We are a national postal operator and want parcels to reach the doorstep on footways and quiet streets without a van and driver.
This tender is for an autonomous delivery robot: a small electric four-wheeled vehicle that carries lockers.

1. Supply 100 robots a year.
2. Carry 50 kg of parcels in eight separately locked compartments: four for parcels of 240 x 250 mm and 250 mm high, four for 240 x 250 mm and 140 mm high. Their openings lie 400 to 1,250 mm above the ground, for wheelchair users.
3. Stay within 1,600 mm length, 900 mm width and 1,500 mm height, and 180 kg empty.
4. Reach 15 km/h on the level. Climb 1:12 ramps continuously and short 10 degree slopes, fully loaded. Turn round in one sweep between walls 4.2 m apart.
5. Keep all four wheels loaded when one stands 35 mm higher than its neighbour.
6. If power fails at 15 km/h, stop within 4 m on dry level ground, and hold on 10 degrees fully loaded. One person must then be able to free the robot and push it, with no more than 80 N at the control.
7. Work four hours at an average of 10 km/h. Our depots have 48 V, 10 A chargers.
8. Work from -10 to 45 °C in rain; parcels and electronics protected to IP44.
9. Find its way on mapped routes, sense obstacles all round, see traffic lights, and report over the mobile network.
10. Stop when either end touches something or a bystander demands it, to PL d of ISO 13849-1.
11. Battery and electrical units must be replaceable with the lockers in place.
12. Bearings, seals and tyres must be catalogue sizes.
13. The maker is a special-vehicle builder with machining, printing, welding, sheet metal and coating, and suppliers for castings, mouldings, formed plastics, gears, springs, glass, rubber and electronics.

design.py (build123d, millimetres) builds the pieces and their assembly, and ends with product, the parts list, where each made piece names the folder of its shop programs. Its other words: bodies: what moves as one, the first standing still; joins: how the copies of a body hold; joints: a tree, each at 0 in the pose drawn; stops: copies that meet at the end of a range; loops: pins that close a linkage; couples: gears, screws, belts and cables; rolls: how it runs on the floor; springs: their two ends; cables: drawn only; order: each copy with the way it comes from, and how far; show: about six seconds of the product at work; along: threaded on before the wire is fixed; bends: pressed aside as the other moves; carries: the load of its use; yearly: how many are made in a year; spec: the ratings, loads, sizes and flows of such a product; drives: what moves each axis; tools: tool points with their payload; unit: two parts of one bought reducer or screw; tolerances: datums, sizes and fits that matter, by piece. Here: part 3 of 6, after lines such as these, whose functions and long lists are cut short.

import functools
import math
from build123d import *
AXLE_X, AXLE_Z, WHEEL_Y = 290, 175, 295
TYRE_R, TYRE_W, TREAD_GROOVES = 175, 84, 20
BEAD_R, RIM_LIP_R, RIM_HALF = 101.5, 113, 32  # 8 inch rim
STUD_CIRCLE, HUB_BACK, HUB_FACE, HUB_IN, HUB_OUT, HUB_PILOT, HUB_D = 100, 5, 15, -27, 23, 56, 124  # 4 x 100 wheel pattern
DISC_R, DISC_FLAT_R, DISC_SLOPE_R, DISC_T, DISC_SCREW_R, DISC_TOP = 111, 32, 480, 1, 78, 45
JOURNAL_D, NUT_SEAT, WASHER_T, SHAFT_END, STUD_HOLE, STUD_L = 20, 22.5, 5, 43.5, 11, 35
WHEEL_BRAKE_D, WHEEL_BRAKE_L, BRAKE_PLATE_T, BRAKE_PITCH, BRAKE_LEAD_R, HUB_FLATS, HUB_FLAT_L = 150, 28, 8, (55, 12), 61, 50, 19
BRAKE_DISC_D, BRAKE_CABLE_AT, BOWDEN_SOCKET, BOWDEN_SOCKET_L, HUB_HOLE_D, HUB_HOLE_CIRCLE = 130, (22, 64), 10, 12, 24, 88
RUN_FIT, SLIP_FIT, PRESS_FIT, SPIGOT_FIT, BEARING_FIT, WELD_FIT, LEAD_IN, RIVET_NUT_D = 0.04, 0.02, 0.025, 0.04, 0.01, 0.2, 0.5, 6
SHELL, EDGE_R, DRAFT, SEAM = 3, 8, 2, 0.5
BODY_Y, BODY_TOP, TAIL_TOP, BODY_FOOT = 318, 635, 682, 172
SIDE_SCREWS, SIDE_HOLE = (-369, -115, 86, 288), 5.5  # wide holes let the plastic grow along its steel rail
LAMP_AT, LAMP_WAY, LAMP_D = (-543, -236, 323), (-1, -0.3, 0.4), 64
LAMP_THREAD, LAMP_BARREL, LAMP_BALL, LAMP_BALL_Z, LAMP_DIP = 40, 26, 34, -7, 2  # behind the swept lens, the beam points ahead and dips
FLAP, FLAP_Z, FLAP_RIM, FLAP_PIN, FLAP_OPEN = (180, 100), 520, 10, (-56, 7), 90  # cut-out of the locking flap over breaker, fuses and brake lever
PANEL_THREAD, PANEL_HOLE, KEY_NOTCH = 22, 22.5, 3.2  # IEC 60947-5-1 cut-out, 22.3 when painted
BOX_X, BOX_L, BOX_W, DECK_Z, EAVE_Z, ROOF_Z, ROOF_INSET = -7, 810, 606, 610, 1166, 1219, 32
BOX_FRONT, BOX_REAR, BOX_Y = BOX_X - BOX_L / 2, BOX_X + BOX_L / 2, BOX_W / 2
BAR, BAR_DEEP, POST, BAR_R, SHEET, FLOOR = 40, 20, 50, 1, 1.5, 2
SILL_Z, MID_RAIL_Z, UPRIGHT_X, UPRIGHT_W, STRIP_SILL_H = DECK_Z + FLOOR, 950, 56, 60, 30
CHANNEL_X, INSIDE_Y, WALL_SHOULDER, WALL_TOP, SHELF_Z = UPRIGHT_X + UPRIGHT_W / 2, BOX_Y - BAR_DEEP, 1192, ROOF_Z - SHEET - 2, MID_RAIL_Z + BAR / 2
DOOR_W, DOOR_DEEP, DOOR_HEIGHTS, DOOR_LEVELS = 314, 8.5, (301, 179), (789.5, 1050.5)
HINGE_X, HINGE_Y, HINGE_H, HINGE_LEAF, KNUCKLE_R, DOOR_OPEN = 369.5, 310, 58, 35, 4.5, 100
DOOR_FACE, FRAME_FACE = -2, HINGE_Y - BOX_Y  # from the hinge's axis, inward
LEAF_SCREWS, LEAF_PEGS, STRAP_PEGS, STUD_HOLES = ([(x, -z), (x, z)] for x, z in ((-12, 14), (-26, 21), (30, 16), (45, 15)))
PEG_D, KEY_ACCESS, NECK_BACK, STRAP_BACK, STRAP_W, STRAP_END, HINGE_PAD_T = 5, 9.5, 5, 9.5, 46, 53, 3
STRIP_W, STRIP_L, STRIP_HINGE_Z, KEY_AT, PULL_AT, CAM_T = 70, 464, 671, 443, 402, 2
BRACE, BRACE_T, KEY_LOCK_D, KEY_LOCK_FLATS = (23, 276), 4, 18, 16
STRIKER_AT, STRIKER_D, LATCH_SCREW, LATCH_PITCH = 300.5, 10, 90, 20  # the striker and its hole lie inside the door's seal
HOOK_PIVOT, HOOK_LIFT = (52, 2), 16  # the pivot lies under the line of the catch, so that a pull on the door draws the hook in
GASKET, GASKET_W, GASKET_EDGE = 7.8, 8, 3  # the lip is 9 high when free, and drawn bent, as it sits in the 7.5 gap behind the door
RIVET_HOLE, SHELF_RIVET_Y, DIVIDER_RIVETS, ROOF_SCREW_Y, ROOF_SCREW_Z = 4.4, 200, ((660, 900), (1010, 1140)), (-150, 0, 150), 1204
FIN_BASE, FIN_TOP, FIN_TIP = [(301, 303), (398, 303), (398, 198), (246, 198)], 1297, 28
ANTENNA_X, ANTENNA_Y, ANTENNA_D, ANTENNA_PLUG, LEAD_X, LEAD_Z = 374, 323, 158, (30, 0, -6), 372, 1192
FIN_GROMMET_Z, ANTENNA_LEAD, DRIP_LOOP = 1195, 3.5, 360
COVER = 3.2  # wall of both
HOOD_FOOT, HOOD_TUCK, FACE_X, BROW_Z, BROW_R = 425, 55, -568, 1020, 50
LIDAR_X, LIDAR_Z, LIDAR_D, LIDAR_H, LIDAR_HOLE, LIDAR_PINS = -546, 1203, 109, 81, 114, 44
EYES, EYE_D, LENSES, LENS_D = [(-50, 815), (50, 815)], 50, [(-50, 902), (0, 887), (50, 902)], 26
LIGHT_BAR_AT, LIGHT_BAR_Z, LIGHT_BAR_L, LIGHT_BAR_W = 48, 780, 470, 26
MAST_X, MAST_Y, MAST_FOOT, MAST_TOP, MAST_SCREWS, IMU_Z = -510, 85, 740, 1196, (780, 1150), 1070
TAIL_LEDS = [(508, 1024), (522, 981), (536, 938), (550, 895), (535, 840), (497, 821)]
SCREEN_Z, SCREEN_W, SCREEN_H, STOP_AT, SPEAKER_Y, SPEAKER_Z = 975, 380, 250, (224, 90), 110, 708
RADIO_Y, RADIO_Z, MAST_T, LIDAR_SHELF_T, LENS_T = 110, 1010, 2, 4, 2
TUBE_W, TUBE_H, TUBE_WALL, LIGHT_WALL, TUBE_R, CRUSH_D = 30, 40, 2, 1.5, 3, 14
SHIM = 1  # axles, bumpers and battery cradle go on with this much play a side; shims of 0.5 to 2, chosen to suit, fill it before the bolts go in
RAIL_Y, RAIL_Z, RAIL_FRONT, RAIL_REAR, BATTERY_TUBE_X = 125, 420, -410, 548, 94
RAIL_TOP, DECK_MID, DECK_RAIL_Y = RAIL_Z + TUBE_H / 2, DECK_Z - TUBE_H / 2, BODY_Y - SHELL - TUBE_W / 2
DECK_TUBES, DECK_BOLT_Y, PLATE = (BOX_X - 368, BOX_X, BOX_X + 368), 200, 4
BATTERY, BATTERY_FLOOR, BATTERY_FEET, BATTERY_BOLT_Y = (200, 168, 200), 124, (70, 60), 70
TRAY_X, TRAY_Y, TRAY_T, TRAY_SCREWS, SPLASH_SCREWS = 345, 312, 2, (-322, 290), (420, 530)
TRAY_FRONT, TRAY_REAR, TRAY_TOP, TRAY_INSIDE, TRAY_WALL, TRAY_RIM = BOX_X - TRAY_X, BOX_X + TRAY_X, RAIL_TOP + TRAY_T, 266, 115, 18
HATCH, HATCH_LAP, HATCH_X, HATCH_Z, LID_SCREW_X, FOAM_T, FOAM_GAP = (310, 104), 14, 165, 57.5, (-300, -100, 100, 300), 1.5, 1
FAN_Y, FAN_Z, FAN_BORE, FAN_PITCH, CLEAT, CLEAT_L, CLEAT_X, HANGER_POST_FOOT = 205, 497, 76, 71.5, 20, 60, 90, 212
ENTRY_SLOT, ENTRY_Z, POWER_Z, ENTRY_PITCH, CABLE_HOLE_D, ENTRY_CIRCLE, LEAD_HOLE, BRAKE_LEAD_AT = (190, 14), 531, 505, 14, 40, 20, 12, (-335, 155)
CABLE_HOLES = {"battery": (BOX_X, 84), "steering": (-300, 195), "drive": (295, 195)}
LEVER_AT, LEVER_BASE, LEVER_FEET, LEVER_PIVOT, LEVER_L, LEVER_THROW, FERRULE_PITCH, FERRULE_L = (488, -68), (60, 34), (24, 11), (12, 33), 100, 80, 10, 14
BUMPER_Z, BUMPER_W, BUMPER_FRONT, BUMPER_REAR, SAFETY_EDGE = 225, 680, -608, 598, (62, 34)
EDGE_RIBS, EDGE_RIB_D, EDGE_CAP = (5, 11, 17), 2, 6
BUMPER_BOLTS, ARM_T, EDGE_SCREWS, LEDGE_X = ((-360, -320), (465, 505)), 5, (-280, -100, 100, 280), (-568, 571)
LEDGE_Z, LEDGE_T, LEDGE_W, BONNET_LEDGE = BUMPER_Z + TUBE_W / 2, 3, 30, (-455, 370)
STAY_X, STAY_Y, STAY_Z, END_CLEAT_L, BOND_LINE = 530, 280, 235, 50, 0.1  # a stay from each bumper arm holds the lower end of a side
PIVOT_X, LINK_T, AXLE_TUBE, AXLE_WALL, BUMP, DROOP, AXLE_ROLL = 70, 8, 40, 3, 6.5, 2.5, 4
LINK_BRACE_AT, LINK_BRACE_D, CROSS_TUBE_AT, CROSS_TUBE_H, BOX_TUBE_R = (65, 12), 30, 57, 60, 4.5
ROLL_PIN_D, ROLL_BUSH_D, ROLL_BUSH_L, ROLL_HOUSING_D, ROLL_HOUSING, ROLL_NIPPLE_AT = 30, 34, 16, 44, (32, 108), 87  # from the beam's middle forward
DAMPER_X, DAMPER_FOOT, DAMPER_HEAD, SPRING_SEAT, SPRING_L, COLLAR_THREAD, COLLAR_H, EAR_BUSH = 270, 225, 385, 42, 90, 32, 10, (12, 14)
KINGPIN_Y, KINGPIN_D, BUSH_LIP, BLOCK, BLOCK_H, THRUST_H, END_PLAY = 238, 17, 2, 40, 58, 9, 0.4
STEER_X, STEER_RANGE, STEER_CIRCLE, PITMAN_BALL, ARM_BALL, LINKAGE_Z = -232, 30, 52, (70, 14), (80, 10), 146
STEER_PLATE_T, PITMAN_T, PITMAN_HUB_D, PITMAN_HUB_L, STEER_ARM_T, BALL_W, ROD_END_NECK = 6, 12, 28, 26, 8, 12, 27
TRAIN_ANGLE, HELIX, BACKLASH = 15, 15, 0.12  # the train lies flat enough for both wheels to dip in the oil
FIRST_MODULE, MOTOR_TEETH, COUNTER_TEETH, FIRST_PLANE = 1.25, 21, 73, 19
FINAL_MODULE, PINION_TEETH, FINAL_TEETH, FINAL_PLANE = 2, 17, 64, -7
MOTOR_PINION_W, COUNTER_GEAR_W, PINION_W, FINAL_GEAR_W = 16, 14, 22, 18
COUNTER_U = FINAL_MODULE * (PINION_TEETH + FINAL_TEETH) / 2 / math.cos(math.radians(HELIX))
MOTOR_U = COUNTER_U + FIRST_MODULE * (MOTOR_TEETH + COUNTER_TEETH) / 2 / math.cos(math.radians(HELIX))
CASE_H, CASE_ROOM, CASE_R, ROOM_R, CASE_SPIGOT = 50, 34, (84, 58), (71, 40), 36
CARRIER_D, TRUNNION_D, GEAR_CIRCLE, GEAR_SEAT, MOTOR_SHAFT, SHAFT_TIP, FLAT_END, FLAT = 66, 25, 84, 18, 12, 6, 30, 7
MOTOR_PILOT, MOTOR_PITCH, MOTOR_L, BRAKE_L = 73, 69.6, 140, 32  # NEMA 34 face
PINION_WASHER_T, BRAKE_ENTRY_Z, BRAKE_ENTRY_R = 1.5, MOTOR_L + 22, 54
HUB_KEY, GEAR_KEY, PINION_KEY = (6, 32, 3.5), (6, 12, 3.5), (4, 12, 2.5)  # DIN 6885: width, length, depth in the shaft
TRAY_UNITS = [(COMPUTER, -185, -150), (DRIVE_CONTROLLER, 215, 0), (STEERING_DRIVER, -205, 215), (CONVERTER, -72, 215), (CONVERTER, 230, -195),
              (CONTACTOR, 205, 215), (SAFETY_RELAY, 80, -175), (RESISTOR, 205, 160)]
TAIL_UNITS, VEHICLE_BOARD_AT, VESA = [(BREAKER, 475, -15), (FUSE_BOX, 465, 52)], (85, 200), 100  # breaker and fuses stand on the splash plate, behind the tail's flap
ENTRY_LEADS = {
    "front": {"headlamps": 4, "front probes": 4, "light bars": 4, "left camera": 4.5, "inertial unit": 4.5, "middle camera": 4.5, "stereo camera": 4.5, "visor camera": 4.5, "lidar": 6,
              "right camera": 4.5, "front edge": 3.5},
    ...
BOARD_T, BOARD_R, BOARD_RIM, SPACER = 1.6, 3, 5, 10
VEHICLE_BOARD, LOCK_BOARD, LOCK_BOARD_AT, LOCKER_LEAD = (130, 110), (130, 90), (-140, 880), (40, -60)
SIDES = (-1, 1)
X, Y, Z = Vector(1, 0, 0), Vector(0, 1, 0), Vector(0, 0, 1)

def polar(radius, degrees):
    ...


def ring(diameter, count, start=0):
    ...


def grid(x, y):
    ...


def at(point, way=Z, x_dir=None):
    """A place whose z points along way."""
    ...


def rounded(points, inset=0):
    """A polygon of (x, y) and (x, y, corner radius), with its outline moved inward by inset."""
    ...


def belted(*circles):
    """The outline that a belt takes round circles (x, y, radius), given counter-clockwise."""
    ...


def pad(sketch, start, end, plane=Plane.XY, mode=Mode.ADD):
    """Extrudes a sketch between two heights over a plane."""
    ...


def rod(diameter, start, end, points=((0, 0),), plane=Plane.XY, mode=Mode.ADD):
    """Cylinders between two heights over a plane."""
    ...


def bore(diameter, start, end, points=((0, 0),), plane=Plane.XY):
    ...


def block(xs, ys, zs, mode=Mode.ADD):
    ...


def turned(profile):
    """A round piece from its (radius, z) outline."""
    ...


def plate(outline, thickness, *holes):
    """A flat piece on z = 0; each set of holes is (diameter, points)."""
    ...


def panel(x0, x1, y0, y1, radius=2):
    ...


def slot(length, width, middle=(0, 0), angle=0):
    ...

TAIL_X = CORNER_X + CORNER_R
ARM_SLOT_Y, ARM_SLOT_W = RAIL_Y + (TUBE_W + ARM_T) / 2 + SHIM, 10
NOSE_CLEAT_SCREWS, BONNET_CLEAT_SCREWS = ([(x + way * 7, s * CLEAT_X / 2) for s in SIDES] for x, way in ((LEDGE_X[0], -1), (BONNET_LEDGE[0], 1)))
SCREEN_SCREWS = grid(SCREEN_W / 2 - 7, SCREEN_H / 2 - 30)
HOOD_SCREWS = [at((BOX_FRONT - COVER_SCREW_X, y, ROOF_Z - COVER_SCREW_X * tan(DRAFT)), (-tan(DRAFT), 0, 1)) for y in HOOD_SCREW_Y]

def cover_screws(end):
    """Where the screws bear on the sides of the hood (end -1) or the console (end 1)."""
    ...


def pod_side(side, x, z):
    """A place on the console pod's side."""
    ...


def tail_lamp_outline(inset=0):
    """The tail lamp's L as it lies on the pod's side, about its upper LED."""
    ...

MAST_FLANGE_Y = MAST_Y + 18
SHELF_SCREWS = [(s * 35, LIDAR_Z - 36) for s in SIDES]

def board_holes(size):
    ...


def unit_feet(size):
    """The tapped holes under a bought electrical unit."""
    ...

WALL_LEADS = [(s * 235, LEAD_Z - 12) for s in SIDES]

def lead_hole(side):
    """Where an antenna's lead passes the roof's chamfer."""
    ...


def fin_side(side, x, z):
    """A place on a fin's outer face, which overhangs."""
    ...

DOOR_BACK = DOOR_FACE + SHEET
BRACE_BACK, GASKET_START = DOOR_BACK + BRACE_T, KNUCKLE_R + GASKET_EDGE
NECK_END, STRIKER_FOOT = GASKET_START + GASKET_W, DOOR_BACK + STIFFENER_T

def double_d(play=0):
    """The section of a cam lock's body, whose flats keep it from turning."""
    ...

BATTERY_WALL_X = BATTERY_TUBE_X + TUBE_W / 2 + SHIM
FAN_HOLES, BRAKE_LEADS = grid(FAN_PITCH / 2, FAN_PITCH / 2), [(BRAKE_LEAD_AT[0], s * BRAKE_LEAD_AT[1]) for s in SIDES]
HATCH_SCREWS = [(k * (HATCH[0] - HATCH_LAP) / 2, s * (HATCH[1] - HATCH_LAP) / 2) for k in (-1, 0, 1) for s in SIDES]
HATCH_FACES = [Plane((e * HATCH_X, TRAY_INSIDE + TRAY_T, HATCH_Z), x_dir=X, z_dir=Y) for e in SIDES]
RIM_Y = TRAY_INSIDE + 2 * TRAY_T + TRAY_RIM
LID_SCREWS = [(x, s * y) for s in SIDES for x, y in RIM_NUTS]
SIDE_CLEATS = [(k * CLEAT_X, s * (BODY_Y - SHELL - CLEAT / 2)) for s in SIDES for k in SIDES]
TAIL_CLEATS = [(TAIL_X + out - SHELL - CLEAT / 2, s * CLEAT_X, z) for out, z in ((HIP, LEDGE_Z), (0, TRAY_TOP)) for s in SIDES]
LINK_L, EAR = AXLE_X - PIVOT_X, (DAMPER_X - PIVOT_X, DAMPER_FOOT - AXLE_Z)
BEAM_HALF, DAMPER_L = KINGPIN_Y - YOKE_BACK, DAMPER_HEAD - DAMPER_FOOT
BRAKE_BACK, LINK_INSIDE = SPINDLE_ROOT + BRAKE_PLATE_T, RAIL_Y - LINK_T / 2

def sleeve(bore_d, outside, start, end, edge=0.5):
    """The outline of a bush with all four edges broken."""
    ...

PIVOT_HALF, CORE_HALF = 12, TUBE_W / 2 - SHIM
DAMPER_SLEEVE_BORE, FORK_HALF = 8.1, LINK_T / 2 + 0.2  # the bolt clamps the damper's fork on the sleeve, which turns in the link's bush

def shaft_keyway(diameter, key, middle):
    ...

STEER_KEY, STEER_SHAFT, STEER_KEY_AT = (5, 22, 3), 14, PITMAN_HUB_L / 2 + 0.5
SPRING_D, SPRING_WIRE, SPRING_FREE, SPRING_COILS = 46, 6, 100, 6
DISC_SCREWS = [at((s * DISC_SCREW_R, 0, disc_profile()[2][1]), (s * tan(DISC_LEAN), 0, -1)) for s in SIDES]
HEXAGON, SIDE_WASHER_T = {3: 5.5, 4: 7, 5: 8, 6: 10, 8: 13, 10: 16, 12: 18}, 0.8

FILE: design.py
BEARINGS = {6004: (20, 42, 12), 6005: (25, 47, 12), 6202: (15, 35, 11), 6204: (20, 47, 14)}


def hexagon(across, start, end):
    with BuildSketch(mode=Mode.PRIVATE) as outline:
        RegularPolygon(across / 2, 6, major_radius=False)
    pad(outline.sketch, start, end)


def screw(d, length, head, socket):
    """A screw from its head's (radius, z) outline, with a hexagon socket."""
    with BuildPart() as piece:
        add(turned([(0, -length), (0.38 * d, -length), (d / 2, min(0.12 * d, 0.6) - length), (d / 2, 0), *head, (0, head[-1][1])]))
        with BuildSketch(Plane.XY.offset(head[-1][1])):
            RegularPolygon(socket / 2, 6, major_radius=False)
        extrude(amount=-0.55 * head[-1][1], mode=Mode.SUBTRACT)
    return piece.part


@functools.cache
def cap_screw(d, length):  # ISO 4762
    r = {3: 5.5, 4: 7, 5: 8.5, 6: 10, 6.35: 9.5, 8: 13, 10: 16, 12: 18}[d] / 2
    return screw(d, length, [(r, 0), (r, 0.9 * d), (0.9 * r, d)], 0.8 * d)


@functools.cache
def button_screw(d, length):  # ISO 7380
    r, h = {3: 5.7, 4: 7.6, 5: 9.5, 6: 10.5}[d] / 2, 0.55 * d
    return screw(d, length, [(r, 0), (r, 0.15 * h), (0.85 * r, 0.5 * h), (0.42 * r, h)], 0.6 * d)


@functools.cache
def tapping_screw(length):  # ST4.2, pan head
    return turned([(0, -length), (0.4, -length), (2.1, 3.4 - length), (2.1, 0), (4, 0), (4, 2), (2.6, 3.5), (1.5, 3.5), (0, 1.6)])


@functools.cache
def nut(d, height, collar=0, across=None):
    """With a collar, a nylon-insert nut."""
    across = across or HEXAGON[d]
    with BuildPart() as piece:
        hexagon(across, 0, height)
        if collar:
            rod(0.9 * across, height, height + collar)
        bore(d, 0, height + collar)
    return piece.part


def lock_nut(d):  # ISO 7040
    return nut(d, *{4: (3.2, 1.8), 5: (4.7, 1.5), 8: (6.8, 2.4), 10: (8.4, 3), 12: (10.8, 3.6)}[d])


@functools.cache
def washer(inside, outside, thickness, start=0):
    return turned([(inside / 2, start), (outside / 2, start), (outside / 2, start + thickness), (inside / 2, start + thickness)])


@functools.cache
def pin(d, length, start=0):
    return turned([(0, start), (0.4 * d, start), (d / 2, start + 0.6), (d / 2, start + length - 0.6), (0.4 * d, start + length), (0, start + length)])


@functools.cache
def clinch_nut(d):
    shank, body, height = {4: (5.4, 7.9, 2), 5: (6.4, 8.7, 2), 6: (8.7, 11, 4)}[d]
    return turned([(d / 2, -0.9), (shank / 2, -0.9), (shank / 2, 0), (body / 2, 0), (body / 2, height), (d / 2, height)])


def make_rivet_nut():  # M4, flush head; drawn without the bulge that setting raises behind the wall
    return turned([(2.3, 0), (RIVET_NUT_D / 2, 0), (RIVET_NUT_D / 2, -10), (2, -10), (2, -4), (2.3, -4)])


def rivet(grip):
    return turned([(0, -grip - 2.4), (2.4, -grip - 1.6), (3.5, -grip), (2, -grip), (2, 0), (3.5, 0), (2.4, 1.6), (0, 2.4)])


@functools.cache
def bearing_ring(size, outer):
    d, outside, width = BEARINGS[size]
    parting = d + 0.32 * (outside - d)
    return turned(sleeve(parting + 0.5, outside, 0, width, 0.3) if outer else sleeve(d, parting, 0, width, 0.3))


def parallel_key(key, diameter):
    """In its shaft's keyway, on +x."""
    with BuildPart() as piece:
        pad(slot(key[1], key[0], angle=90), diameter / 2 - key[2], diameter / 2 - key[2] + key[0], Plane.YZ)
    return piece.part


# ---------------------------------------------------------------- bought units

DISC_PLACE = Pos(0, 0, DISC_TOP - 0.25) * Rot(180, 0, 0)
DISC_BOSSES = [DISC_PLACE * screw_place for screw_place in DISC_SCREWS]


def make_tyre():
    half = TYRE_W / 2
    outside = [(RIM_LIP_R + 1, 27), (120, 36), (138, half), (158, 39), (170, 25)]
    inside = [(112, 20), (126, 31), (140, 35), (155, 31), (163, 18)]
    with BuildPart() as tyre:
        with BuildSketch(Plane.XZ):
            with BuildLine():
                for wall, crown in ((outside, TYRE_R), (inside, TYRE_R - 9)):
                    Spline(*wall, (crown, 0), *((r, -z) for r, z in wall[::-1]))
                for s in SIDES:
                    Polyline(*((r, s * z) for r, z in (outside[0], (BEAD_R, 27), (BEAD_R, 19), inside[0])))
            make_face()
        revolve(axis=Axis.Z)
        add(washer(2 * TYRE_R - 7, 2 * TYRE_R + 4, 4, -2), mode=Mode.SUBTRACT)
        grooves = [Rot(0, 0, 360 * (k + (s > 0) / 2) / TREAD_GROOVES) * Pos(171.5, 0, s * 27) * Rot(0, -s * 33, 0) * Rot(s * 32, 0, 0) for k in range(TREAD_GROOVES) for s in SIDES]
        with Locations(*grooves):
            Box(12, 4, 44, mode=Mode.SUBTRACT)
    return tyre.part


def make_rim():  # without its well and valve
    lip = [(BEAD_R - 5, RIM_HALF), (RIM_LIP_R, RIM_HALF), (RIM_LIP_R, 27), (BEAD_R, 27)]
    with BuildPart() as rim:
        add(turned([*lip, *((r, -z) for r, z in lip[::-1])]))
        rod(HUB_D + 4, HUB_FACE, HUB_FACE + 10)
        with PolarLocations(80, 8):
            with Locations((0, 0, HUB_FACE + 9)):
                Box(38, 11, 16)
        for boss in DISC_BOSSES:
            rod(11, -24, -0.05, plane=Plane(boss))
            bore(4, -12, 0, plane=Plane(boss))
        bore(HUB_PILOT + 0.1, 0, 30)
        bore(10.5, 0, 30, ring(STUD_CIRCLE, 4, 45))
    return rim.part


def make_wheel_stud():  # its ribs, which cut into the hub, are drawn as a plain press seat
    ribs = STUD_HOLE / 2 + PRESS_FIT
    return turned([(0, -4), (8, -4), (8, 0), (ribs, 0), (ribs, 8), (5, 9), (5, STUD_L - 1), (4, STUD_L), (0, STUD_L)])


def make_wheel_brake():
    with BuildPart() as brake:
        add(turned(sleeve(HUB_PILOT + 1, WHEEL_BRAKE_D, BRAKE_BACK, BRAKE_BACK + WHEEL_BRAKE_L, 1)))
        bore(BRAKE_DISC_D + 4, HUB_IN + HUB_FLAT_L - 8.2, HUB_IN + HUB_FLAT_L - 0.8)
        bore(6, BRAKE_BACK, BRAKE_BACK + 10, grid(*BRAKE_PITCH))
        rod(10, BRAKE_BACK - 8, BRAKE_BACK, [(0, BRAKE_LEAD_R)])
        rod(BOWDEN_SOCKET, BRAKE_BACK - BOWDEN_SOCKET_L, BRAKE_BACK, [BRAKE_CABLE_AT])  # takes the release cable; the cam inside isn't drawn
    return brake.part


def make_wheel_brake_disc():
    with BuildPart() as disc:
        with BuildSketch(Plane.XY.offset(HUB_IN + HUB_FLAT_L - 8)):
            Circle(HUB_PILOT / 2 + 0.05)
            Rectangle(2 * HUB_PILOT, HUB_FLATS + 0.1, mode=Mode.INTERSECT)
        rod(BRAKE_DISC_D, HUB_IN + HUB_FLAT_L - 8, HUB_IN + HUB_FLAT_L - 1)
        extrude(amount=7, mode=Mode.SUBTRACT)
    return disc.part


FERRULES = [(0, k * FERRULE_PITCH) for k in (-1, 0, 1)]


def make_release_base():
    (length, width), (x, z) = LEVER_BASE, LEVER_PIVOT
    with BuildPart() as base:
        pad(panel(-length / 2, length / 2, -width / 2, width / 2, 3), 0, 8)
        pad(rounded([(-8, 8), (x + 7, 8), (x + 7, z + 7, 6), (-8, z + 7, 6)]), -width / 2, width / 2, Plane.XZ)
        block((x - 8.5, length / 2), (-6.2, 6.2), (z - 8.5, z + 8), Mode.SUBTRACT)
        rod(6, -7, 7, [LEVER_PIVOT], Plane.XZ)
        rod(8, -FERRULE_L, 0, FERRULES)  # the balance bar over them and the switch aren't drawn
        bore(4, 0, 8, grid(*LEVER_FEET))
    return base.part


def make_release_lever():
    x, z = LEVER_PIVOT
    with BuildPart() as lever:
        pad(belted((x, z, 8), (x, z + LEVER_L - 5, 5)), -6, 6, Plane.XZ)
        bore(6.1, -6, 6, [LEVER_PIVOT], Plane.XZ)
    return lever.part


def make_flap_frame():
    x, y = (size / 2 for size in FLAP)
    with BuildPart() as frame:
        pad(panel(-x - FLAP_RIM, x + FLAP_RIM, -y - FLAP_RIM, y + FLAP_RIM, 8), 0, 3)
        pad(panel(0.2 - x, x - 0.2, 0.2 - y, y - 0.2, 6), -5, 0)
        pad(panel(2 - x, x - 2, 2 - y, y - 2, 4), -5, 3, mode=Mode.SUBTRACT)
        for s in SIDES:
            block((s * (x - 14.8), s * (x - 4)), (FLAP_PIN[0] - 3.5, FLAP_PIN[0] + 3.5), (3, FLAP_PIN[1]))
            rod(7, s * (x - 14.8), s * (x - 4), [FLAP_PIN], Plane.YZ)
        rod(3, 10 - x, x - 10, [FLAP_PIN], Plane.YZ)
    return frame.part


def make_flap():
    x, y = (size / 2 + 4 for size in FLAP)
    with BuildPart() as flap:
        pad(panel(-x, x, FLAP_PIN[0] + 5, y, 5), 3, 6)
        block((19 - x, x - 19), (FLAP_PIN[0], -y + 5), (3.4, 6))
        rod(7, 19 - x, x - 19, [FLAP_PIN], Plane.YZ)
        bore(3.1, -x, x, [FLAP_PIN], Plane.YZ)
        with Locations((0, -8, 4.5)), GridLocations(x - 10, 9, 2, 7):
            Box(x - 22, 4, 12, rotation=(35, 0, 0), mode=Mode.SUBTRACT)  # louvres, which slope down and out
        rod(18, -12, 8, [(0, y - 17)])  # its lock, without the cam
        block((-0.8, 0.8), (y - 21, y - 13), (2, 8), Mode.SUBTRACT)
    return flap.part


def make_safety_edge():
    depth, half = SAFETY_EDGE[0], SAFETY_EDGE[1] / 2
    section = [(0, -half, 2), (22, -half, 60), (depth, 5 - half, 11), (depth, half - 5, 11), (22, half, 60), (0, half, 2)]
    body = BUMPER_W / 2 - EDGE_CAP
    with BuildPart() as edge:
        pad(rounded(section, 0.6), -body, body, Plane.XZ)
        block((0, 2), (-body, body), (2 - half, half - 2))
        rod(EDGE_RIB_D, -body, body, [(x, s * (half - EDGE_RIB_D / 2 - 0.1)) for x in EDGE_RIBS for s in SIDES], Plane.XZ)
        for s in SIDES:
            pad(rounded(section), s * body, s * BUMPER_W / 2, Plane.XZ)  # end caps
        bore(5, 0, 12, [(y, 0) for y in EDGE_SCREWS], Plane.YZ)
    return edge.part


def make_bar_cap():
    with BuildPart() as cap:
        pad(panel(-TUBE_H / 2, TUBE_H / 2, -TUBE_W / 2, TUBE_W / 2, TUBE_R), 0, 3)
        pad(panel(TUBE_WALL - TUBE_H / 2, TUBE_H / 2 - TUBE_WALL, TUBE_WALL - TUBE_W / 2, TUBE_W / 2 - TUBE_WALL, 1.5), -12, 0)
    return cap.part


def damper_stroke(degrees):
    """How far a damper closes when its axle rises by this angle."""
    foot = Vector(*EAR).rotate(Axis.Z, degrees)
    return DAMPER_L - (Vector(EAR[0], EAR[1] + DAMPER_L) - foot).length


DAMPER_TUBE, DAMPER_THREAD, CLEVIS = 100, (20, 62), FORK_HALF + 5

def make_damper_body():
    with BuildPart() as body:
        pad(slot(48, 24, (0, 12), 90), -CLEVIS, CLEVIS, Plane.XZ)
        block((-13, 13), (-FORK_HALF, FORK_HALF), (-13, 19), Mode.SUBTRACT)
        bore(8.1, -CLEVIS, CLEVIS, plane=Plane.XZ)
        rod(28, 24, DAMPER_TUBE)
        rod(COLLAR_THREAD, *DAMPER_THREAD)
        bore(24, SPRING_SEAT, DAMPER_TUBE - 6)
        bore(10.1, SPRING_SEAT, DAMPER_TUBE)
    return body.part


def make_damper_rod():
    seat, piston = SPRING_SEAT + SPRING_L, DAMPER_TUBE - 6 + damper_stroke(-DROOP)
    with BuildPart() as plunger:
        rod(23.9, piston - 8, piston)
        rod(10, piston, DAMPER_L)
        rod(22, DAMPER_TUBE + damper_stroke(BUMP), seat)  # bump stop
        rod(SPRING_D - 2 * SPRING_WIRE - 1, seat - 4, seat)
        rod(SPRING_D + 2, seat, seat + PLATE)
        rod(22, -11, 11, [(0, DAMPER_L)], Plane.XZ)
        rod(13, 0.2 - TUBE_W / 2, TUBE_W / 2 - 0.2, [(0, DAMPER_L)], Plane.XZ)
        bore(8.1, -TUBE_W, TUBE_W, [(0, DAMPER_L)], Plane.XZ)
    return plunger.part


def make_roll_bush():
    a, b = ROLL_PIN_D / 2, ROLL_BUSH_D / 2 + PRESS_FIT
    return turned([(a, BUSH_LIP - 1), (a + 1, BUSH_LIP), (21, BUSH_LIP), (21, 0), (b, 0), (b, BUSH_LIP + 1 - ROLL_BUSH_L), (b - LEAD_IN, BUSH_LIP - ROLL_BUSH_L), (a, BUSH_LIP - ROLL_BUSH_L)])


def make_rod_end():
    with BuildPart() as housing:
        rod(24, -4.5, 4.5)
        rod(8, 0, 42, plane=Plane.YZ)
        Sphere(8.05, mode=Mode.SUBTRACT)
    return housing.part


def make_rod_end_ball():
    with BuildPart() as ball:
        Sphere(8)
        block((-9, 9), (-9, 9), (-BALL_W / 2, BALL_W / 2), Mode.INTERSECT)
        bore(8.05, -BALL_W, BALL_W)
    return ball.part


STEER_PLATE_TOP = AXLE_Z + STEER_PLATE_T / 2
STEER_DROP = LINKAGE_Z - STEER_PLATE_TOP


def make_steering_reducer():
    with BuildPart() as reducer:
        rod(40, -3, 0)
        rod(60, 0, 60)
        block((-30, 30), (-30, 30), (60, 78))
        bore(17.2, -3, 24)
        bore(5, 0, 10, ring(STEER_CIRCLE, 4, 45))
    return reducer.part


def make_steering_shaft():
    with BuildPart() as shaft:
        rod(17, STEER_DROP + PITMAN_HUB_L, 23.8)
        rod(STEER_SHAFT - SLIP_FIT, STEER_DROP + 0.5, 0)
        shaft_keyway(STEER_SHAFT, STEER_KEY, STEER_DROP + STEER_KEY_AT)
        bore(6, STEER_DROP, STEER_DROP + 14)
    return shaft.part


def make_steering_motor():
    with BuildPart() as motor:
        pad(panel(-30, 30, -30, 30, 8), 78, 150)
        block((-10, 10), (30, 42), (120, 144))
    return motor.part


def make_steering_encoder():
    with BuildPart() as encoder:
        rod(52, 150, 172)
        block((-8, 8), (22, 34), (154, 168))
    return encoder.part


def make_differential():
    flange_face = FINAL_PLANE - FINAL_GEAR_W / 2
    with BuildPart() as carrier:
        rod(CARRIER_D - SPIGOT_FIT, -29, 29)
        rod(TRUNNION_D + 6, -CASE_ROOM, CASE_ROOM)
        rod(TRUNNION_D + BEARING_FIT, -CASE_ROOM - 11.5, CASE_ROOM + 11.5)
        rod(GEAR_CIRCLE + 14, flange_face - 9, flange_face)
        bore(56, -24, 24)
        bore(JOURNAL_D + 0.1, -CASE_H, CASE_H)
        bore(6, flange_face - 9, flange_face, ring(GEAR_CIRCLE, 6))
        rod(9, -30, 30, plane=Plane.ZX)
        for s in SIDES:
            add(Rot(90 * s, 0, 0) * turned([(0, 13), (7, 13), (13, 23), (0, 27)]))
    return carrier.part


def make_side_gear():
    with BuildPart() as side:
        add(turned([(0, 7.5), (12.5, 7.5), (22, 13.5), (22, 18), (15, 23.8), (0, 23.8)]))
        with BuildSketch():
            Circle(JOURNAL_D / 2 + 0.02)
            split(bisect_by=Plane.YZ.offset(FLAT + 0.02), keep=Keep.BOTTOM)
        extrude(amount=30, mode=Mode.SUBTRACT)
    return side.part


def make_motor_housing():
    with BuildPart() as housing:
        rod(MOTOR_PILOT - SPIGOT_FIT, -2, 0)
        chamfer(housing.edges().sort_by(Axis.Z)[0], LEAD_IN)
        pad(panel(-43, 43, -43, 43, 6), 0, 10)
        rod(86, 10, MOTOR_L)
        block((-15, 15), (-56, -40), (70, 110))
        bore(80, 12, MOTOR_L - 12)
        bore(15.1, -2, MOTOR_L)
        bore(6.6, 0, 10, grid(MOTOR_PITCH / 2, MOTOR_PITCH / 2))
    return housing.part


def make_motor_stator():
    return washer(49, 80, MOTOR_L - 40, 20)


MOTOR_TIP = FIRST_PLANE - CASE_H - MOTOR_PINION_W / 2 + 0.5  # short of the pinion's face, so that the end screw clamps


def make_motor_rotor():
    pinion = FIRST_PLANE - CASE_H
    with BuildPart() as rotor:
        rod(MOTOR_SHAFT - SLIP_FIT, MOTOR_TIP, 0)
        chamfer(rotor.edges().sort_by(Axis.Z)[0], LEAD_IN)
        rod(15, pinion + MOTOR_PINION_W / 2, MOTOR_L + BRAKE_L + 14)
        rod(48, 20, MOTOR_L - 20)
        shaft_keyway(MOTOR_SHAFT, PINION_KEY, pinion)
        bore(4, MOTOR_TIP, MOTOR_TIP + 12)  # DIN 332 centre hole, M4
    return rotor.part


def make_brake():
    with BuildPart() as brake:
        rod(84, MOTOR_L, MOTOR_L + BRAKE_L)
        rod(BOWDEN_SOCKET, 0, BRAKE_ENTRY_R, [(0, BRAKE_ENTRY_Z)], Plane.XZ)  # takes the release cable; the cam inside isn't drawn
        bore(72, MOTOR_L + 3.8, MOTOR_L + 12.2)
        bore(18, MOTOR_L, MOTOR_L + BRAKE_L)
    return brake.part


def make_brake_disc():
    return washer(15, 68, 8, MOTOR_L + 4)


def make_motor_encoder():
    with BuildPart() as encoder:
        rod(46, MOTOR_L + BRAKE_L, MOTOR_L + BRAKE_L + 20)
        bore(15.2, MOTOR_L + BRAKE_L, MOTOR_L + BRAKE_L + 16)
    return encoder.part


def make_breather():
    with BuildPart() as breather:
        rod(10, -9, 0)
        hexagon(14, 0, 5)
        rod(12, 5, 12)
        bore(3, -9, 9)
    return breather.part


def make_drain_plug():
    with BuildPart() as plug:
        rod(10, -12, 0)
        rod(16, 0, 1.5)
        hexagon(13, 1.5, 7)
    return plug.part


def make_grease_nipple():
    with BuildPart() as nipple:
        add(turned([(1, -6), (3, -6), (3, 3), (2.4, 5), (3.25, 7), (2, 9.5), (1, 9.5)]))
        hexagon(7, 0, 3)
        bore(2, 0, 3)
    return nipple.part


HINGE_MIDDLE, HINGE_PIN = 14, 5


def pegs(points, face, way):
    with Locations(*(at((x, face, z), Y * way) for x, z in points)):
        add(pin(PEG_D - RUN_FIT, 4.5, -1))


def make_hinge_fixed_leaf():
    """Plain outside: it is tapped from behind."""
    half = HINGE_H / 2
    stop = [tuple(Vector(s, DOOR_BACK).rotate(Axis.Z, -DOOR_OPEN))[:2] for s in (3, 6.8)]
    with BuildPart() as leaf:
        pad(rounded([*stop, (-7, -6.8, 1), (-11, DOOR_FACE, 2), (-HINGE_LEAF, DOOR_FACE, 2), (-HINGE_LEAF, FRAME_FACE), (0, FRAME_FACE), (0, 0)]), -half, half)
        bore(2 * KNUCKLE_R + 0.6, -HINGE_MIDDLE - 0.3, HINGE_MIDDLE + 0.3)
        for s in SIDES:
            rod(2 * KNUCKLE_R, s * (HINGE_MIDDLE + 0.3), s * half)
        rod(HINGE_PIN, -half, half)
        bore(5, -FRAME_FACE, 0.5, LEAF_SCREWS, Plane.XZ)
        pegs(LEAF_PEGS, FRAME_FACE, 1)
    return leaf.part


def make_hinge_moving_leaf():
    """A neck between door and post, and a strap that is cranked over the brace."""
    step = BRACE[0] - 0.5
    with BuildPart() as leaf:
        block((0.5, NECK_END), (DOOR_BACK, NECK_BACK), (-HINGE_H / 2, HINGE_H / 2))
        pad(rounded([(NECK_END, DOOR_BACK), (step, DOOR_BACK), (step, BRACE_BACK), (STRAP_END, BRACE_BACK), (STRAP_END, STRAP_BACK, 2), (NECK_END + 3, STRAP_BACK, 2), (NECK_END, NECK_BACK)]),
            -STRAP_W / 2, STRAP_W / 2)
        bore(2 * KNUCKLE_R + 0.4, -HINGE_H, HINGE_H)
        rod(2 * KNUCKLE_R, -HINGE_MIDDLE, HINGE_MIDDLE)
        block((0.5, 6), (DOOR_BACK, NECK_BACK), (-HINGE_MIDDLE, HINGE_MIDDLE))
        bore(HINGE_PIN + 0.1, -HINGE_H, HINGE_H)
        bore(4.5, -STRAP_BACK, 0, STUD_HOLES, Plane.XZ)
        pegs(STRAP_PEGS, BRACE_BACK, -1)
    return leaf.part


def make_hinge_pad():
    return plate(panel(GASKET_START, NECK_END, -HINGE_H / 2, HINGE_H / 2, 0), HINGE_PAD_T)


def lip_seal(end, height):
    """A foot on the door and a thin lip that leans outward; it is open at the hinge, where the pad closes it."""
    top = height / 2 - GASKET_EDGE
    outline = lambda inset: panel(GASKET_START + inset, end - inset, inset - top, top - inset, GASKET_W + 2 - inset)
    with BuildPart() as seal:
        pad(outline(0), -1, 0)
        pad(outline(GASKET_W), -1, 0, mode=Mode.SUBTRACT)
        for root, tip, mode in ((GASKET_W - 1.5, 0.5, Mode.ADD), (GASKET_W, 1.5, Mode.SUBTRACT)):
            loft([Pos(0, 0, -1) * outline(root), Pos(0, 0, -GASKET) * outline(tip)], ruled=True, mode=mode)
        block((0, NECK_END + 0.1), (-HINGE_H / 2, HINGE_H / 2), (-GASKET, 0), Mode.SUBTRACT)
    return seal.part


def make_lower_gasket():
    return lip_seal(KNUCKLE_R + DOOR_W - GASKET_EDGE, DOOR_HEIGHTS[0])


def make_upper_gasket():
    return lip_seal(KNUCKLE_R + DOOR_W - GASKET_EDGE, DOOR_HEIGHTS[1])


def make_strip_gasket():
    return lip_seal(KNUCKLE_R + STRIP_L - GASKET_EDGE, STRIP_W)


LATCH_BACK, LATCH_T, LATCH_MOUTH = HINGE_X - CHANNEL_X + SHEET, 20, FRAME_FACE + BAR_DEEP + 1


def make_latch():
    guide = STRIKER_D / 2 + 0.5
    mouth = [(LATCH_MOUTH, guide + 3), (LATCH_MOUTH + 3, guide), (45, guide)]  # a funnel lines the striker up with the hook
    with BuildPart() as latch:
        block((LATCH_BACK, LATCH_BACK + LATCH_T), (LATCH_MOUTH, LATCH_MOUTH + 73), (-29, 29))
        pad(rounded([*mouth, *((y, -z) for y, z in mouth[::-1])]), STRIKER_AT - 7, STRIKER_AT + 10, Plane.YZ, Mode.SUBTRACT)
        block((STRIKER_AT - 2.2, STRIKER_AT + 2.2), (LATCH_MOUTH + 1, 64), (-7, 23), Mode.SUBTRACT)
        block((STRIKER_AT, STRIKER_AT + 10), (37, 46), (8, 17), Mode.SUBTRACT)
        rod(5, STRIKER_AT - 3, STRIKER_AT + 3, [HOOK_PIVOT], Plane.YZ)
        bore(4, LATCH_BACK, LATCH_BACK + 10, [(LATCH_SCREW, s * LATCH_PITCH) for s in SIDES], Plane.YZ)
    return latch.part


def make_latch_hook():
    outline = [(31.5, 6.5), (35, 2.2), (36.6, 2.2), (36.6, 7), (45, 7, 1), (46, -4, 3), (58, -4, 3), (58, 14, 3), (31.5, 14, 3)]
    with BuildPart() as hook:
        pad(rounded(outline), STRIKER_AT - 2, STRIKER_AT + 2, Plane.YZ)
        rod(4, STRIKER_AT, STRIKER_AT + 40, [(40, 10.5)], Plane.YZ)  # hand release
        bore(5.1, STRIKER_AT - 3, STRIKER_AT + 3, [HOOK_PIVOT], Plane.YZ)
    return hook.part


LOCK_L = FRAME_FACE + BAR_DEEP - DOOR_FACE + 0.2


def make_key_lock():
    with BuildPart() as lock:
        add(turned([(0, 0), (11.5, 0), (11.5, 2), (9.5, 4.5), (0, 4.5)]))
        pad(double_d(), 1 - LOCK_L, 0)
        bore(12.2, -LOCK_L, 5)
        rod(4, 2, 5, [(-9, 0)])
        pad(belted((-9, 0, 3), (-14, -9, 10.5)), 4.7, 6.7)  # the dust cap, swung aside on its rivet; it has no joint
    return lock.part


def make_key_lock_plug():
    with BuildPart() as plug:
        rod(12, -LOCK_L, 4.5)
        block((-3, 3), (-3, 3), (-LOCK_L - 1.8, -LOCK_L))
        block((-4, 4), (-0.8, 0.8), (-8, 4.5), Mode.SUBTRACT)
        bore(4, -LOCK_L - 2, -LOCK_L + 8)
    return plug.part


def make_finger_pull():
    return turned([(0, 8), (2, 8), (2, 0), (10, 0), (10, 2), (5, 3), (5, 6), (8, 8), (7, 10), (0, 10)])


def make_probe():
    return turned([(0, -20), (PANEL_THREAD / 2, -20), (PANEL_THREAD / 2, 0), (13.5, 0), (12.5, 2.5), (8, 2.5), (8, 2), (0, 2)])


def panel_part(*head, depth=16):
    """A part with an M22 neck that goes through a panel; head is its outline outside."""
    return turned([(0, -depth), (PANEL_THREAD / 2, -depth), (PANEL_THREAD / 2, 0), *head, (0, head[-1][1])])


def keyed_part(*head, depth):
    """The same, with the lug that keeps it from turning."""
    with BuildPart() as control:
        add(panel_part(*head, depth=depth))
        rod(KEY_NOTCH - 0.4, -2.5, 0, [(0, PANEL_HOLE / 2)])
    return control.part


def make_headlamp():
    r, barrel = LAMP_D / 2, LAMP_THREAD / 2
    with BuildPart() as bowl:
        add(turned([(0, -LAMP_BARREL), (barrel, -LAMP_BARREL), (barrel, 0), (r, 0), (r, 4), (r - 3, 5), (r - 6, 5), (barrel - 2, 1), (barrel - 4, -4), (0, -4)]))
        with Locations((0, 0, LAMP_BALL_Z)):
            Sphere(LAMP_BALL / 2, mode=Mode.SUBTRACT)
    return bowl.part


def make_headlamp_projector():
    """A ball that is aimed and clamped in the lamp's bowl; it shines along z."""
    with BuildPart() as projector:
        Sphere((LAMP_BALL - RUN_FIT) / 2)
        split(bisect_by=Plane.XY.offset(8), keep=Keep.BOTTOM)
        add(turned([(0, 8), (11, 8), (6, 11.5, 10), (0, 11.5)]))
    return projector.part


def make_headlamp_lens():
    r = LAMP_D / 2
    return turned([(0, 9.5), (14, 9.5, 30), (r - 7, 6.8), (r - 6, 5), (r - 4, 5), (r - 6, 8, 3), (18, 10), (17, 11), (15.5, 11), (15, 10.7), (14, 11), (0, 11)])


def make_down_sensor():
    with BuildPart() as sensor:
        add(panel_part((18, 0), (18, 26), (15, 30)))
        block((-12, 12), (-19, -16), (10, 22), Mode.SUBTRACT)  # its window looks ahead, over the bonnet
    return sensor.part


def make_stop_button():
    return keyed_part((20, 0), (20, 1), (14, 1), (14, 10), depth=42)


def make_stop_button_head():
    return turned([(0, 10), (9, 10), (9, 16), (20, 16, 1), (20, 23, 4), (0, 26)])


def make_charge_socket():
    return keyed_part((15, 0), (15, 3), (12, 3), (12, 12), depth=24)


def make_main_switch():
    return keyed_part((15, 0), (15, 3), (10, 6), (10, 12), depth=40)


def make_release_button():
    return keyed_part((15, 0), (15, 3), (13, 6), (9, 6), (9, 8), depth=30)


def make_antenna():
    r = ANTENNA_D / 2
    with BuildPart() as antenna:
        add(turned([(7.94, 0), (15, 0), (15, 12), (r - 6, 18, 3), (r - 3, 22), (r, 22, 1), (r - 1, 34, 5), (38, 46, 150), (0, 46), (0, 18), (7.94, 18)]))
        rod(12, ANTENNA_PLUG[2], 16, [ANTENNA_PLUG[:2]])  # TNC plug
    return antenna.part


def stuck_on(size):
    """A small unit on an adhesive foot."""
    return plate(panel(-size[0] / 2, size[0] / 2, -size[1] / 2, size[1] / 2, 3), size[2])


def make_antenna_stud():
    with BuildPart() as stud:
        rod(8, -14, 0)
        hexagon(22, 0, 8)
        rod(15.88, 8, 22)  # 5/8-11 survey thread
    return stud.part


LIDAR_BAND = (19, 66)


def make_lidar_base():
    with BuildPart() as base:
        rod(LIDAR_D, 0, LIDAR_BAND[0])
        bore(6.35, 0, 11)  # 1/4-20 UNC
        bore(4.05, 0, 7, [(0, s * LIDAR_PINS) for s in SIDES])
        bore(20.2, LIDAR_BAND[0] - 6, LIDAR_BAND[0])
    return base.part


def make_lidar_window():
    return washer(LIDAR_D - 7, LIDAR_D - 2, LIDAR_BAND[1] - LIDAR_BAND[0], LIDAR_BAND[0])


def make_lidar_cap():
    return turned([(0, LIDAR_BAND[1]), (LIDAR_D / 2, LIDAR_BAND[1]), (LIDAR_D / 2, LIDAR_H, 4), (0, LIDAR_H)])


def make_lidar_rotor():
    with BuildPart() as rotor:
        rod(20, LIDAR_BAND[0] - 5.8, LIDAR_BAND[0] + 4)
        rod(92, LIDAR_BAND[0] + 2, LIDAR_BAND[1] - 0.5)
        block((-50, -36), (-50, 50), (LIDAR_BAND[0] + 6, LIDAR_BAND[1]), Mode.SUBTRACT)
    return rotor.part


CAMERA_REACH = MAST_X - FACE_X - COVER - 4


def make_camera():
    with BuildPart() as camera:
        block((-14.5, 14.5), (-14.5, 14.5), (0, 28))
        add(turned([(0, 28), (11, 28), (11, CAMERA_REACH), (8, CAMERA_REACH), (0, CAMERA_REACH - 2)]))
        bore(3, 0, 7, [(10 * s, -10 * s) for s in SIDES])
    return camera.part


def make_stereo_camera():
    with BuildPart() as camera:
        pad(slot(156, 52), 0, 30)
        rod(44, 30, CAMERA_REACH, [(y, 0) for y, _ in EYES])
        bore(34, CAMERA_REACH - 3, CAMERA_REACH, [(y, 0) for y, _ in EYES])
        bore(3, 0, 7, [(25 * s, 0) for s in SIDES])
    return camera.part


def make_visor_camera():
    with BuildPart() as camera:
        block((-22, 22), (-12, 10), (2, 9))
        rod(12, 9, 15, [(0, 0)])
    return camera.part


def make_inertial_unit():
    with BuildPart() as unit:
        pad(panel(-24, 24, -20, 20, 4), 0, 22)
        bore(3, 0, 7, [(18 * s, 0) for s in SIDES])
    return unit.part


def make_light_bar():
    return plate(panel(-LIGHT_BAR_L / 2, LIGHT_BAR_L / 2, -17, 13), 7)


def make_tail_lamp():
    return plate(tail_lamp_outline(), 4)


def make_touch_screen():
    with BuildPart() as screen:
        pad(panel(-SCREEN_W / 2, SCREEN_W / 2, -SCREEN_H / 2, SCREEN_H / 2, 8), 0, 7)
        block((20 - SCREEN_W / 2, SCREEN_W / 2 - 20), (20 - SCREEN_H / 2, SCREEN_H / 2 - 20), (-26, 0))
        block((18 - SCREEN_W / 2, SCREEN_W / 2 - 18), (28 - SCREEN_H / 2, SCREEN_H / 2 - 28), (6.5, 7), Mode.SUBTRACT)
        bore(4, 0, 6, SCREEN_SCREWS)
    return screen.part


def make_speaker():
    return turned([(20, 0), (25, 0), (25, 4), (14, 16), (14, 24), (0, 24), (0, 8), (8, 8)])


TERMINAL_H = 8


@functools.cache
def electric_unit(size, fins=0):
    """A cased unit on tapped feet, with a row of sockets along its -y edge."""
    length, width, height = size
    with BuildPart() as unit:
        pad(panel(-length / 2, length / 2, -width / 2, width / 2, 4), 0, height)
        if fins:
            with Locations((0, 11, height)), GridLocations(1, (width - 30) / fins, 1, fins):
                Box(length, 4, 16, mode=Mode.SUBTRACT)
        block((-0.42 * length, 0.42 * length), (3 - width / 2, 17 - width / 2), (height, height + TERMINAL_H))
        bore(4, 0, 9, unit_feet(size))
    return unit.part


def make_battery():
    with BuildPart() as pack:
        pad(panel(-BATTERY[0] / 2, BATTERY[0] / 2, -BATTERY[1] / 2, BATTERY[1] / 2, 8), 0, BATTERY[2])
        block((-30, 30), (30, 60), (BATTERY[2], BATTERY[2] + 16))
        bore(6, 0, 12, grid(*BATTERY_FEET))
    return pack.part


def make_fan():  # impeller and frame in one
    with BuildPart() as fan:
        pad(panel(-40, 40, -40, 40, 4), 0, 25)
        bore(FAN_BORE, 3, 23)
        with GridLocations(8, 1, 8, 1):
            Box(5, 48, 60, mode=Mode.SUBTRACT)  # guards
        rod(32, 3, 21)
        with Locations((0, 0, 13)), PolarLocations(25, 7):
            Box(22, 16, 1.5, rotation=(35, 0, 0))
        bore(4, 0, 10, FAN_HOLES)
    return fan.part


def make_fan_filter():  # without its mat
    with BuildPart() as hood:
        pad(panel(-45, 45, -45, 45, 5), 0, 10)
        bore(FAN_BORE, 0, 4)
        with Locations((0, 0, 7)), GridLocations(1, 8, 1, 6):
            Box(56, 4, 14, rotation=(-35, 0, 0), mode=Mode.SUBTRACT)  # louvres, which slope down and out
        bore(4.5, 0, 10, FAN_HOLES)
        bore(9, 2, 10, FAN_HOLES)
    return hood.part


def foam_frame(x, y, holes):
    with BuildPart() as gasket:
        add(plate(panel(-x, x, -y, y, 6), FOAM_T, (4.5, holes)))
        pad(panel(HATCH_LAP - x, x - HATCH_LAP, HATCH_LAP - y, y - HATCH_LAP, 6), 0, FOAM_T, mode=Mode.SUBTRACT)
    return gasket.part


def make_hatch_gasket():
    return foam_frame(HATCH[0] / 2, HATCH[1] / 2, HATCH_SCREWS)


def make_lid_gasket():
    return foam_frame(TRAY_X - 3 * TRAY_T, RIM_Y - TRAY_T, LID_SCREWS)


def grommet(lead, wall):
    r, lip = LEAD_HOLE / 2, LEAD_HOLE / 2 + 0.8
    return turned([(lead / 2, -2), (r - 1, -2), (lip, 0), (r, 0), (r, wall), (lip, wall), (r - 1, wall + 2), (lead / 2, wall + 2)])


def make_lead_grommet():
    return grommet(6, TRAY_T)


def make_antenna_grommet():
    return grommet(ANTENNA_LEAD, SHEET)


def entry_ways(entry):
    """Where each lead pierces a cable entry: round a circle in the floor's, in a row in the end walls'."""
    leads = ENTRY_LEADS[entry]
    row = [(ENTRY_PITCH * (k - (len(leads) - 1) / 2), 0) for k in range(len(leads))]
    return dict(zip(leads, ring(ENTRY_CIRCLE, len(leads), 45) if entry in CABLE_HOLES else row))


def cable_entry(entry):
    with BuildPart() as membrane:
        for lip, start, end in ((3, -2, 0), (0, 0, TRAY_T), (3, TRAY_T, TRAY_T + 2)):
            if entry in CABLE_HOLES:
                rod(CABLE_HOLE_D + 2 * lip, start, end)
            else:
                pad(slot(*(size + 2 * lip for size in ENTRY_SLOT)), start, end)
        for lead, point in entry_ways(entry).items():
            bore(ENTRY_LEADS[entry][lead], -2, TRAY_T + 2, [point])
    return membrane.part


# ---------------------------------------------------------------- places

def upright(y, x=0, z=0):
    """For a flat piece that is drawn in side view and lies on the -y side of y."""
    return at((x, y, z), -Y, X)


def lifted(places, distance):
    return [place * Pos(0, 0, distance) for place in places]


def flipped(places, distance=0):
    """The same places, moved along their z and looking the other way."""
    return [place * Pos(0, 0, distance) * Rot(180, 0, 0) for place in places]


def on(places, points, z=0):
    return [place * Pos(x, y, z) for place in places for x, y in points]


HALF_TURN = Rot(0, 0, 180)
CORNERS = grid(1, 1)  # front left, front right, rear left, rear right
RAIL_FACES = [s * RAIL_Y + k * TUBE_W / 2 + (k > 0) * PLATE for s in SIDES for k in SIDES]
BARS = [Pos(x + e * TUBE_H / 2, 0, BUMPER_Z) * turn for e, x, turn in ((-1, BUMPER_FRONT, HALF_TURN), (1, BUMPER_REAR, Pos()))]
ARM_FACES = [s * ARM_SLOT_Y + ARM_T / 2 for s in SIDES]
BUMPER_BOLT_HEADS = [at((x, s * (ARM_SLOT_Y + ARM_T / 2), RAIL_Z), Y * s) for pair in BUMPER_BOLTS for s in SIDES for x in pair]
BATTERY_BOLT_HEADS = [at((e * (BATTERY_WALL_X + TRAY_T), s * BATTERY_BOLT_Y, RAIL_Z), X * e) for e, s in CORNERS]
WHEELS = [at((e * AXLE_X, s * WHEEL_Y, AXLE_Z), Y * s, X) for e, s in CORNERS]
DISC_SCREW_HEADS = [wheel * boss * Pos(0, 0, DISC_T) for wheel in WHEELS for boss in DISC_BOSSES]
PIVOTS = [at((e * PIVOT_X, s * RAIL_Y, AXLE_Z), Y * s) for e, s in CORNERS]
DAMPERS = [Pos(e * DAMPER_X, s * RAIL_Y, DAMPER_FOOT) for e, s in CORNERS]
DAMPER_FEET, DAMPER_HEADS = ([at((e * DAMPER_X, s * RAIL_Y, z), Y * s) for e, s in CORNERS] for z in (DAMPER_FOOT, DAMPER_HEAD))
OUTER_FACE = TUBE_W / 2 + PLATE
BUMPER_SEATS, BATTERY_SEATS = lifted(BUMPER_BOLT_HEADS, -ARM_T - SHIM), lifted(BATTERY_BOLT_HEADS, -TRAY_T - SHIM)
CORE_ENDS = [end for pivot in PIVOTS for end in lifted([pivot], CORE_HALF) + flipped([pivot], -CORE_HALF)]
SHIMS = [at(seat.position, seat.z_axis.direction, -Z) for seat in CORE_ENDS + BATTERY_SEATS + BUMPER_SEATS]
KINGPINS = [Pos(-AXLE_X, -KINGPIN_Y, AXLE_Z), Pos(-AXLE_X, KINGPIN_Y, AXLE_Z) * HALF_TURN]
KNUCKLES = [KINGPINS[0], Pos(KINGPINS[1].position) * Rot(180, 0, 0)]
WHEEL_BRAKES = [WHEELS[0], WHEELS[1] * HALF_TURN]
LINKS = [at((e * PIVOT_X, s * RAIL_Y + e * LINK_T / 2, AXLE_Z), -Y * e, X * e) for e, s in CORNERS]
LINK_BRACES = [at((e * (PIVOT_X + LINK_BRACE_AT[0]), 0, AXLE_Z + LINK_BRACE_AT[1]), Y * s) for e, s in CORNERS]
ROLL_AXIS = at((-AXLE_X, 0, AXLE_Z), -X, -Y)
STEERING = Pos(STEER_X, 0, STEER_PLATE_TOP)
BALL_Z = LINKAGE_Z - BALL_W / 2
INNER_BALLS = [Vector(STEER_X + PITMAN_BALL[0], s * PITMAN_BALL[1], BALL_Z) for s in SIDES]
OUTER_BALLS = [Vector(ARM_BALL[0] - AXLE_X, s * (KINGPIN_Y - ARM_BALL[1]), BALL_Z) for s in SIDES]
ROD_ENDS = [at(a, Z, b - a) for inner, outer in zip(INNER_BALLS, OUTER_BALLS) for a, b in ((inner, outer), (outer, inner))]
TIE_RODS = [at((inner + outer) / 2, outer - inner) for inner, outer in zip(INNER_BALLS, OUTER_BALLS)]
TRAIN_WAY = Vector(polar(1, TRAIN_ANGLE)[0], 0, polar(1, TRAIN_ANGLE)[1])
TRAIN = at((AXLE_X, 0, AXLE_Z), Y, TRAIN_WAY)
CASE_SIDES = [TRAIN * Rot(180, 0, 0), TRAIN]
COUNTER, MOTOR = TRAIN * Pos(COUNTER_U, 0, 0), TRAIN * Pos(MOTOR_U, 0, CASE_H)
PINION_FACE = TRAIN * Pos(MOTOR_U, 0, FIRST_PLANE - MOTOR_PINION_W / 2) * Rot(180, 0, 0)

LOCKER = Pos(BOX_X, 0, 0)
QUARTERS = [Pos(), Rot(180, 0, 0), Rot(0, 180, 0), HALF_TURN]
DOORS = [Pos(BOX_X, 0, z) * quarter * Pos(-HINGE_X, -HINGE_Y, 0) for z in DOOR_LEVELS for quarter in QUARTERS]
STRIPS = [LOCKER * turn * at((0, -HINGE_Y, STRIP_HINGE_Z), -X, Z) for turn in (Pos(), HALF_TURN)]
HINGES = DOORS + STRIPS
BAYS = [LOCKER * turn * Pos(CHANNEL_X, 0, 0) for turn in (HALF_TURN, Pos())]
HINGE_STUDS = [hinge * at((x, DOOR_FACE, z), Y) for hinge in HINGES for x, z in STUD_HOLES]
HINGE_SCREWS = [hinge * at((x, FRAME_FACE + TUBE_WALL, z), Y) for hinge in HINGES for x, z in LEAF_SCREWS]
TRAY_SIDES = [Pos(BOX_X, 0, RAIL_TOP) * turn for turn in (HALF_TURN, Pos())]
HATCHES = [side * Location(face) for side in TRAY_SIDES for face in HATCH_FACES]
INLETS, OUTLETS = ([at((x, s * FAN_Y, FAN_Z), X * e, -Y * e) for s in SIDES] for e, x in zip(SIDES, (TRAY_FRONT, TRAY_REAR)))
FANS = flipped(INLETS, -TRAY_T)
LID = Pos(BOX_X, 0, RAIL_TOP + TRAY_WALL + FOAM_GAP)
ENTRIES = {"front": at((TRAY_FRONT, 0, ENTRY_Z), X, Y), **{name: at((TRAY_REAR - TRAY_T, 0, z), X, Y) for name, z in (("rear", ENTRY_Z), ("power", POWER_Z))},
           **{name: Pos(*hole, RAIL_TOP) for name, hole in CABLE_HOLES.items()}}
LEAD_GROMMETS = [*lifted(BARS, -TUBE_W / 2), LOCKER * Pos(*LOCKER_LEAD, DECK_Z), *(Pos(*hole, RAIL_TOP) for hole in BRAKE_LEADS)]
ROOF_GROMMETS, FIN_GROMMETS = [lead_hole(s) for s in SIDES], [fin_side(s, LEAD_X, FIN_GROMMET_Z) for s in SIDES]
ANTENNA_GROMMETS = [*(at((BOX_REAR, y, z), X) for y, z in WALL_LEADS), *flipped(ROOF_GROMMETS + FIN_GROMMETS)]
TRAY_SCREW_SEATS = [Pos(x, s * RAIL_Y, RAIL_TOP) for x in TRAY_SCREWS + SPLASH_SCREWS for s in SIDES]
SIDE_SCREW_SEATS = [at((x, s * (BODY_Y - SHELL), DECK_MID), Y * s) for s in SIDES for x in SIDE_SCREWS]
CLEAT_SCREW_LEVELS = ((SIDE_CLEATS + TAIL_CLEATS[2:], RAIL_TOP), (TAIL_CLEATS[:2] + NOSE_CLEAT_SCREWS, LEDGE_Z - LEDGE_T), (BONNET_CLEAT_SCREWS, BONNET_LEDGE[1] - LEDGE_T),
                      (grid(STAY_X, STAY_Y), STAY_Z - LEDGE_T))
STRIKERS = [door * at((STRIKER_AT, 0, 0), Y) for door in DOORS]

KEY_LOCKS = [strip * at((KEY_AT, DOOR_FACE, 0), -Y, X) for strip in STRIPS]
PULLS = [strip * at((PULL_AT, DOOR_FACE, 0), -Y) for strip in STRIPS]
ROOF_SCREWS = [at((BOX_X + e * (BOX_L / 2 + SHEET), y, ROOF_SCREW_Z), X * e) for e in SIDES for y in ROOF_SCREW_Y]
COVER_SCREWS = cover_screws(-1) + cover_screws(1) + HOOD_SCREWS
MAST_STUDS = [at((BOX_FRONT, s * MAST_FLANGE_Y, z), -X) for s in SIDES for z in MAST_SCREWS]
SHELF_SCREW_HEADS = [at((MAST_X - LIDAR_SHELF_T, y, z), -X) for y, z in SHELF_SCREWS]
DECK_NUTS = [Pos(x, s * DECK_BOLT_Y, SILL_Z) for x in DECK_TUBES[::2] for s in SIDES]
LIDAR = Pos(LIDAR_X, 0, LIDAR_Z)
ANTENNAS = [Pos(ANTENNA_X, s * ANTENNA_Y, FIN_TOP) for s in SIDES]
LOCK_BOARD_PLACE = at((BOX_X + CHANNEL_X - SHEET - SPACER, *LOCK_BOARD_AT), -X, -Y)
VEHICLE_BOARD_PLACE = Pos(*VEHICLE_BOARD_AT, TRAY_TOP + SPACER)
BOARD_POSTS = on([LOCK_BOARD_PLACE], board_holes(LOCK_BOARD)) + on([VEHICLE_BOARD_PLACE], board_holes(VEHICLE_BOARD))
RADIOS = [at((BOX_REAR + SHEET, s * RADIO_Y, RADIO_Z), X, Y) for s in SIDES]
UNITS = [Pos(x, y, TRAY_TOP) for _, x, y in TRAY_UNITS + TAIL_UNITS]
LEVER, FLAP_PLACE = Pos(*LEVER_AT, TRAY_TOP), at((TAIL_X, 0, FLAP_Z), X, Y)
TAIL_LAMPS = [pod_side(-1, *TAIL_LEDS[0]), pod_side(1, *TAIL_LEDS[0]) * Rot(180, 0, 0)]
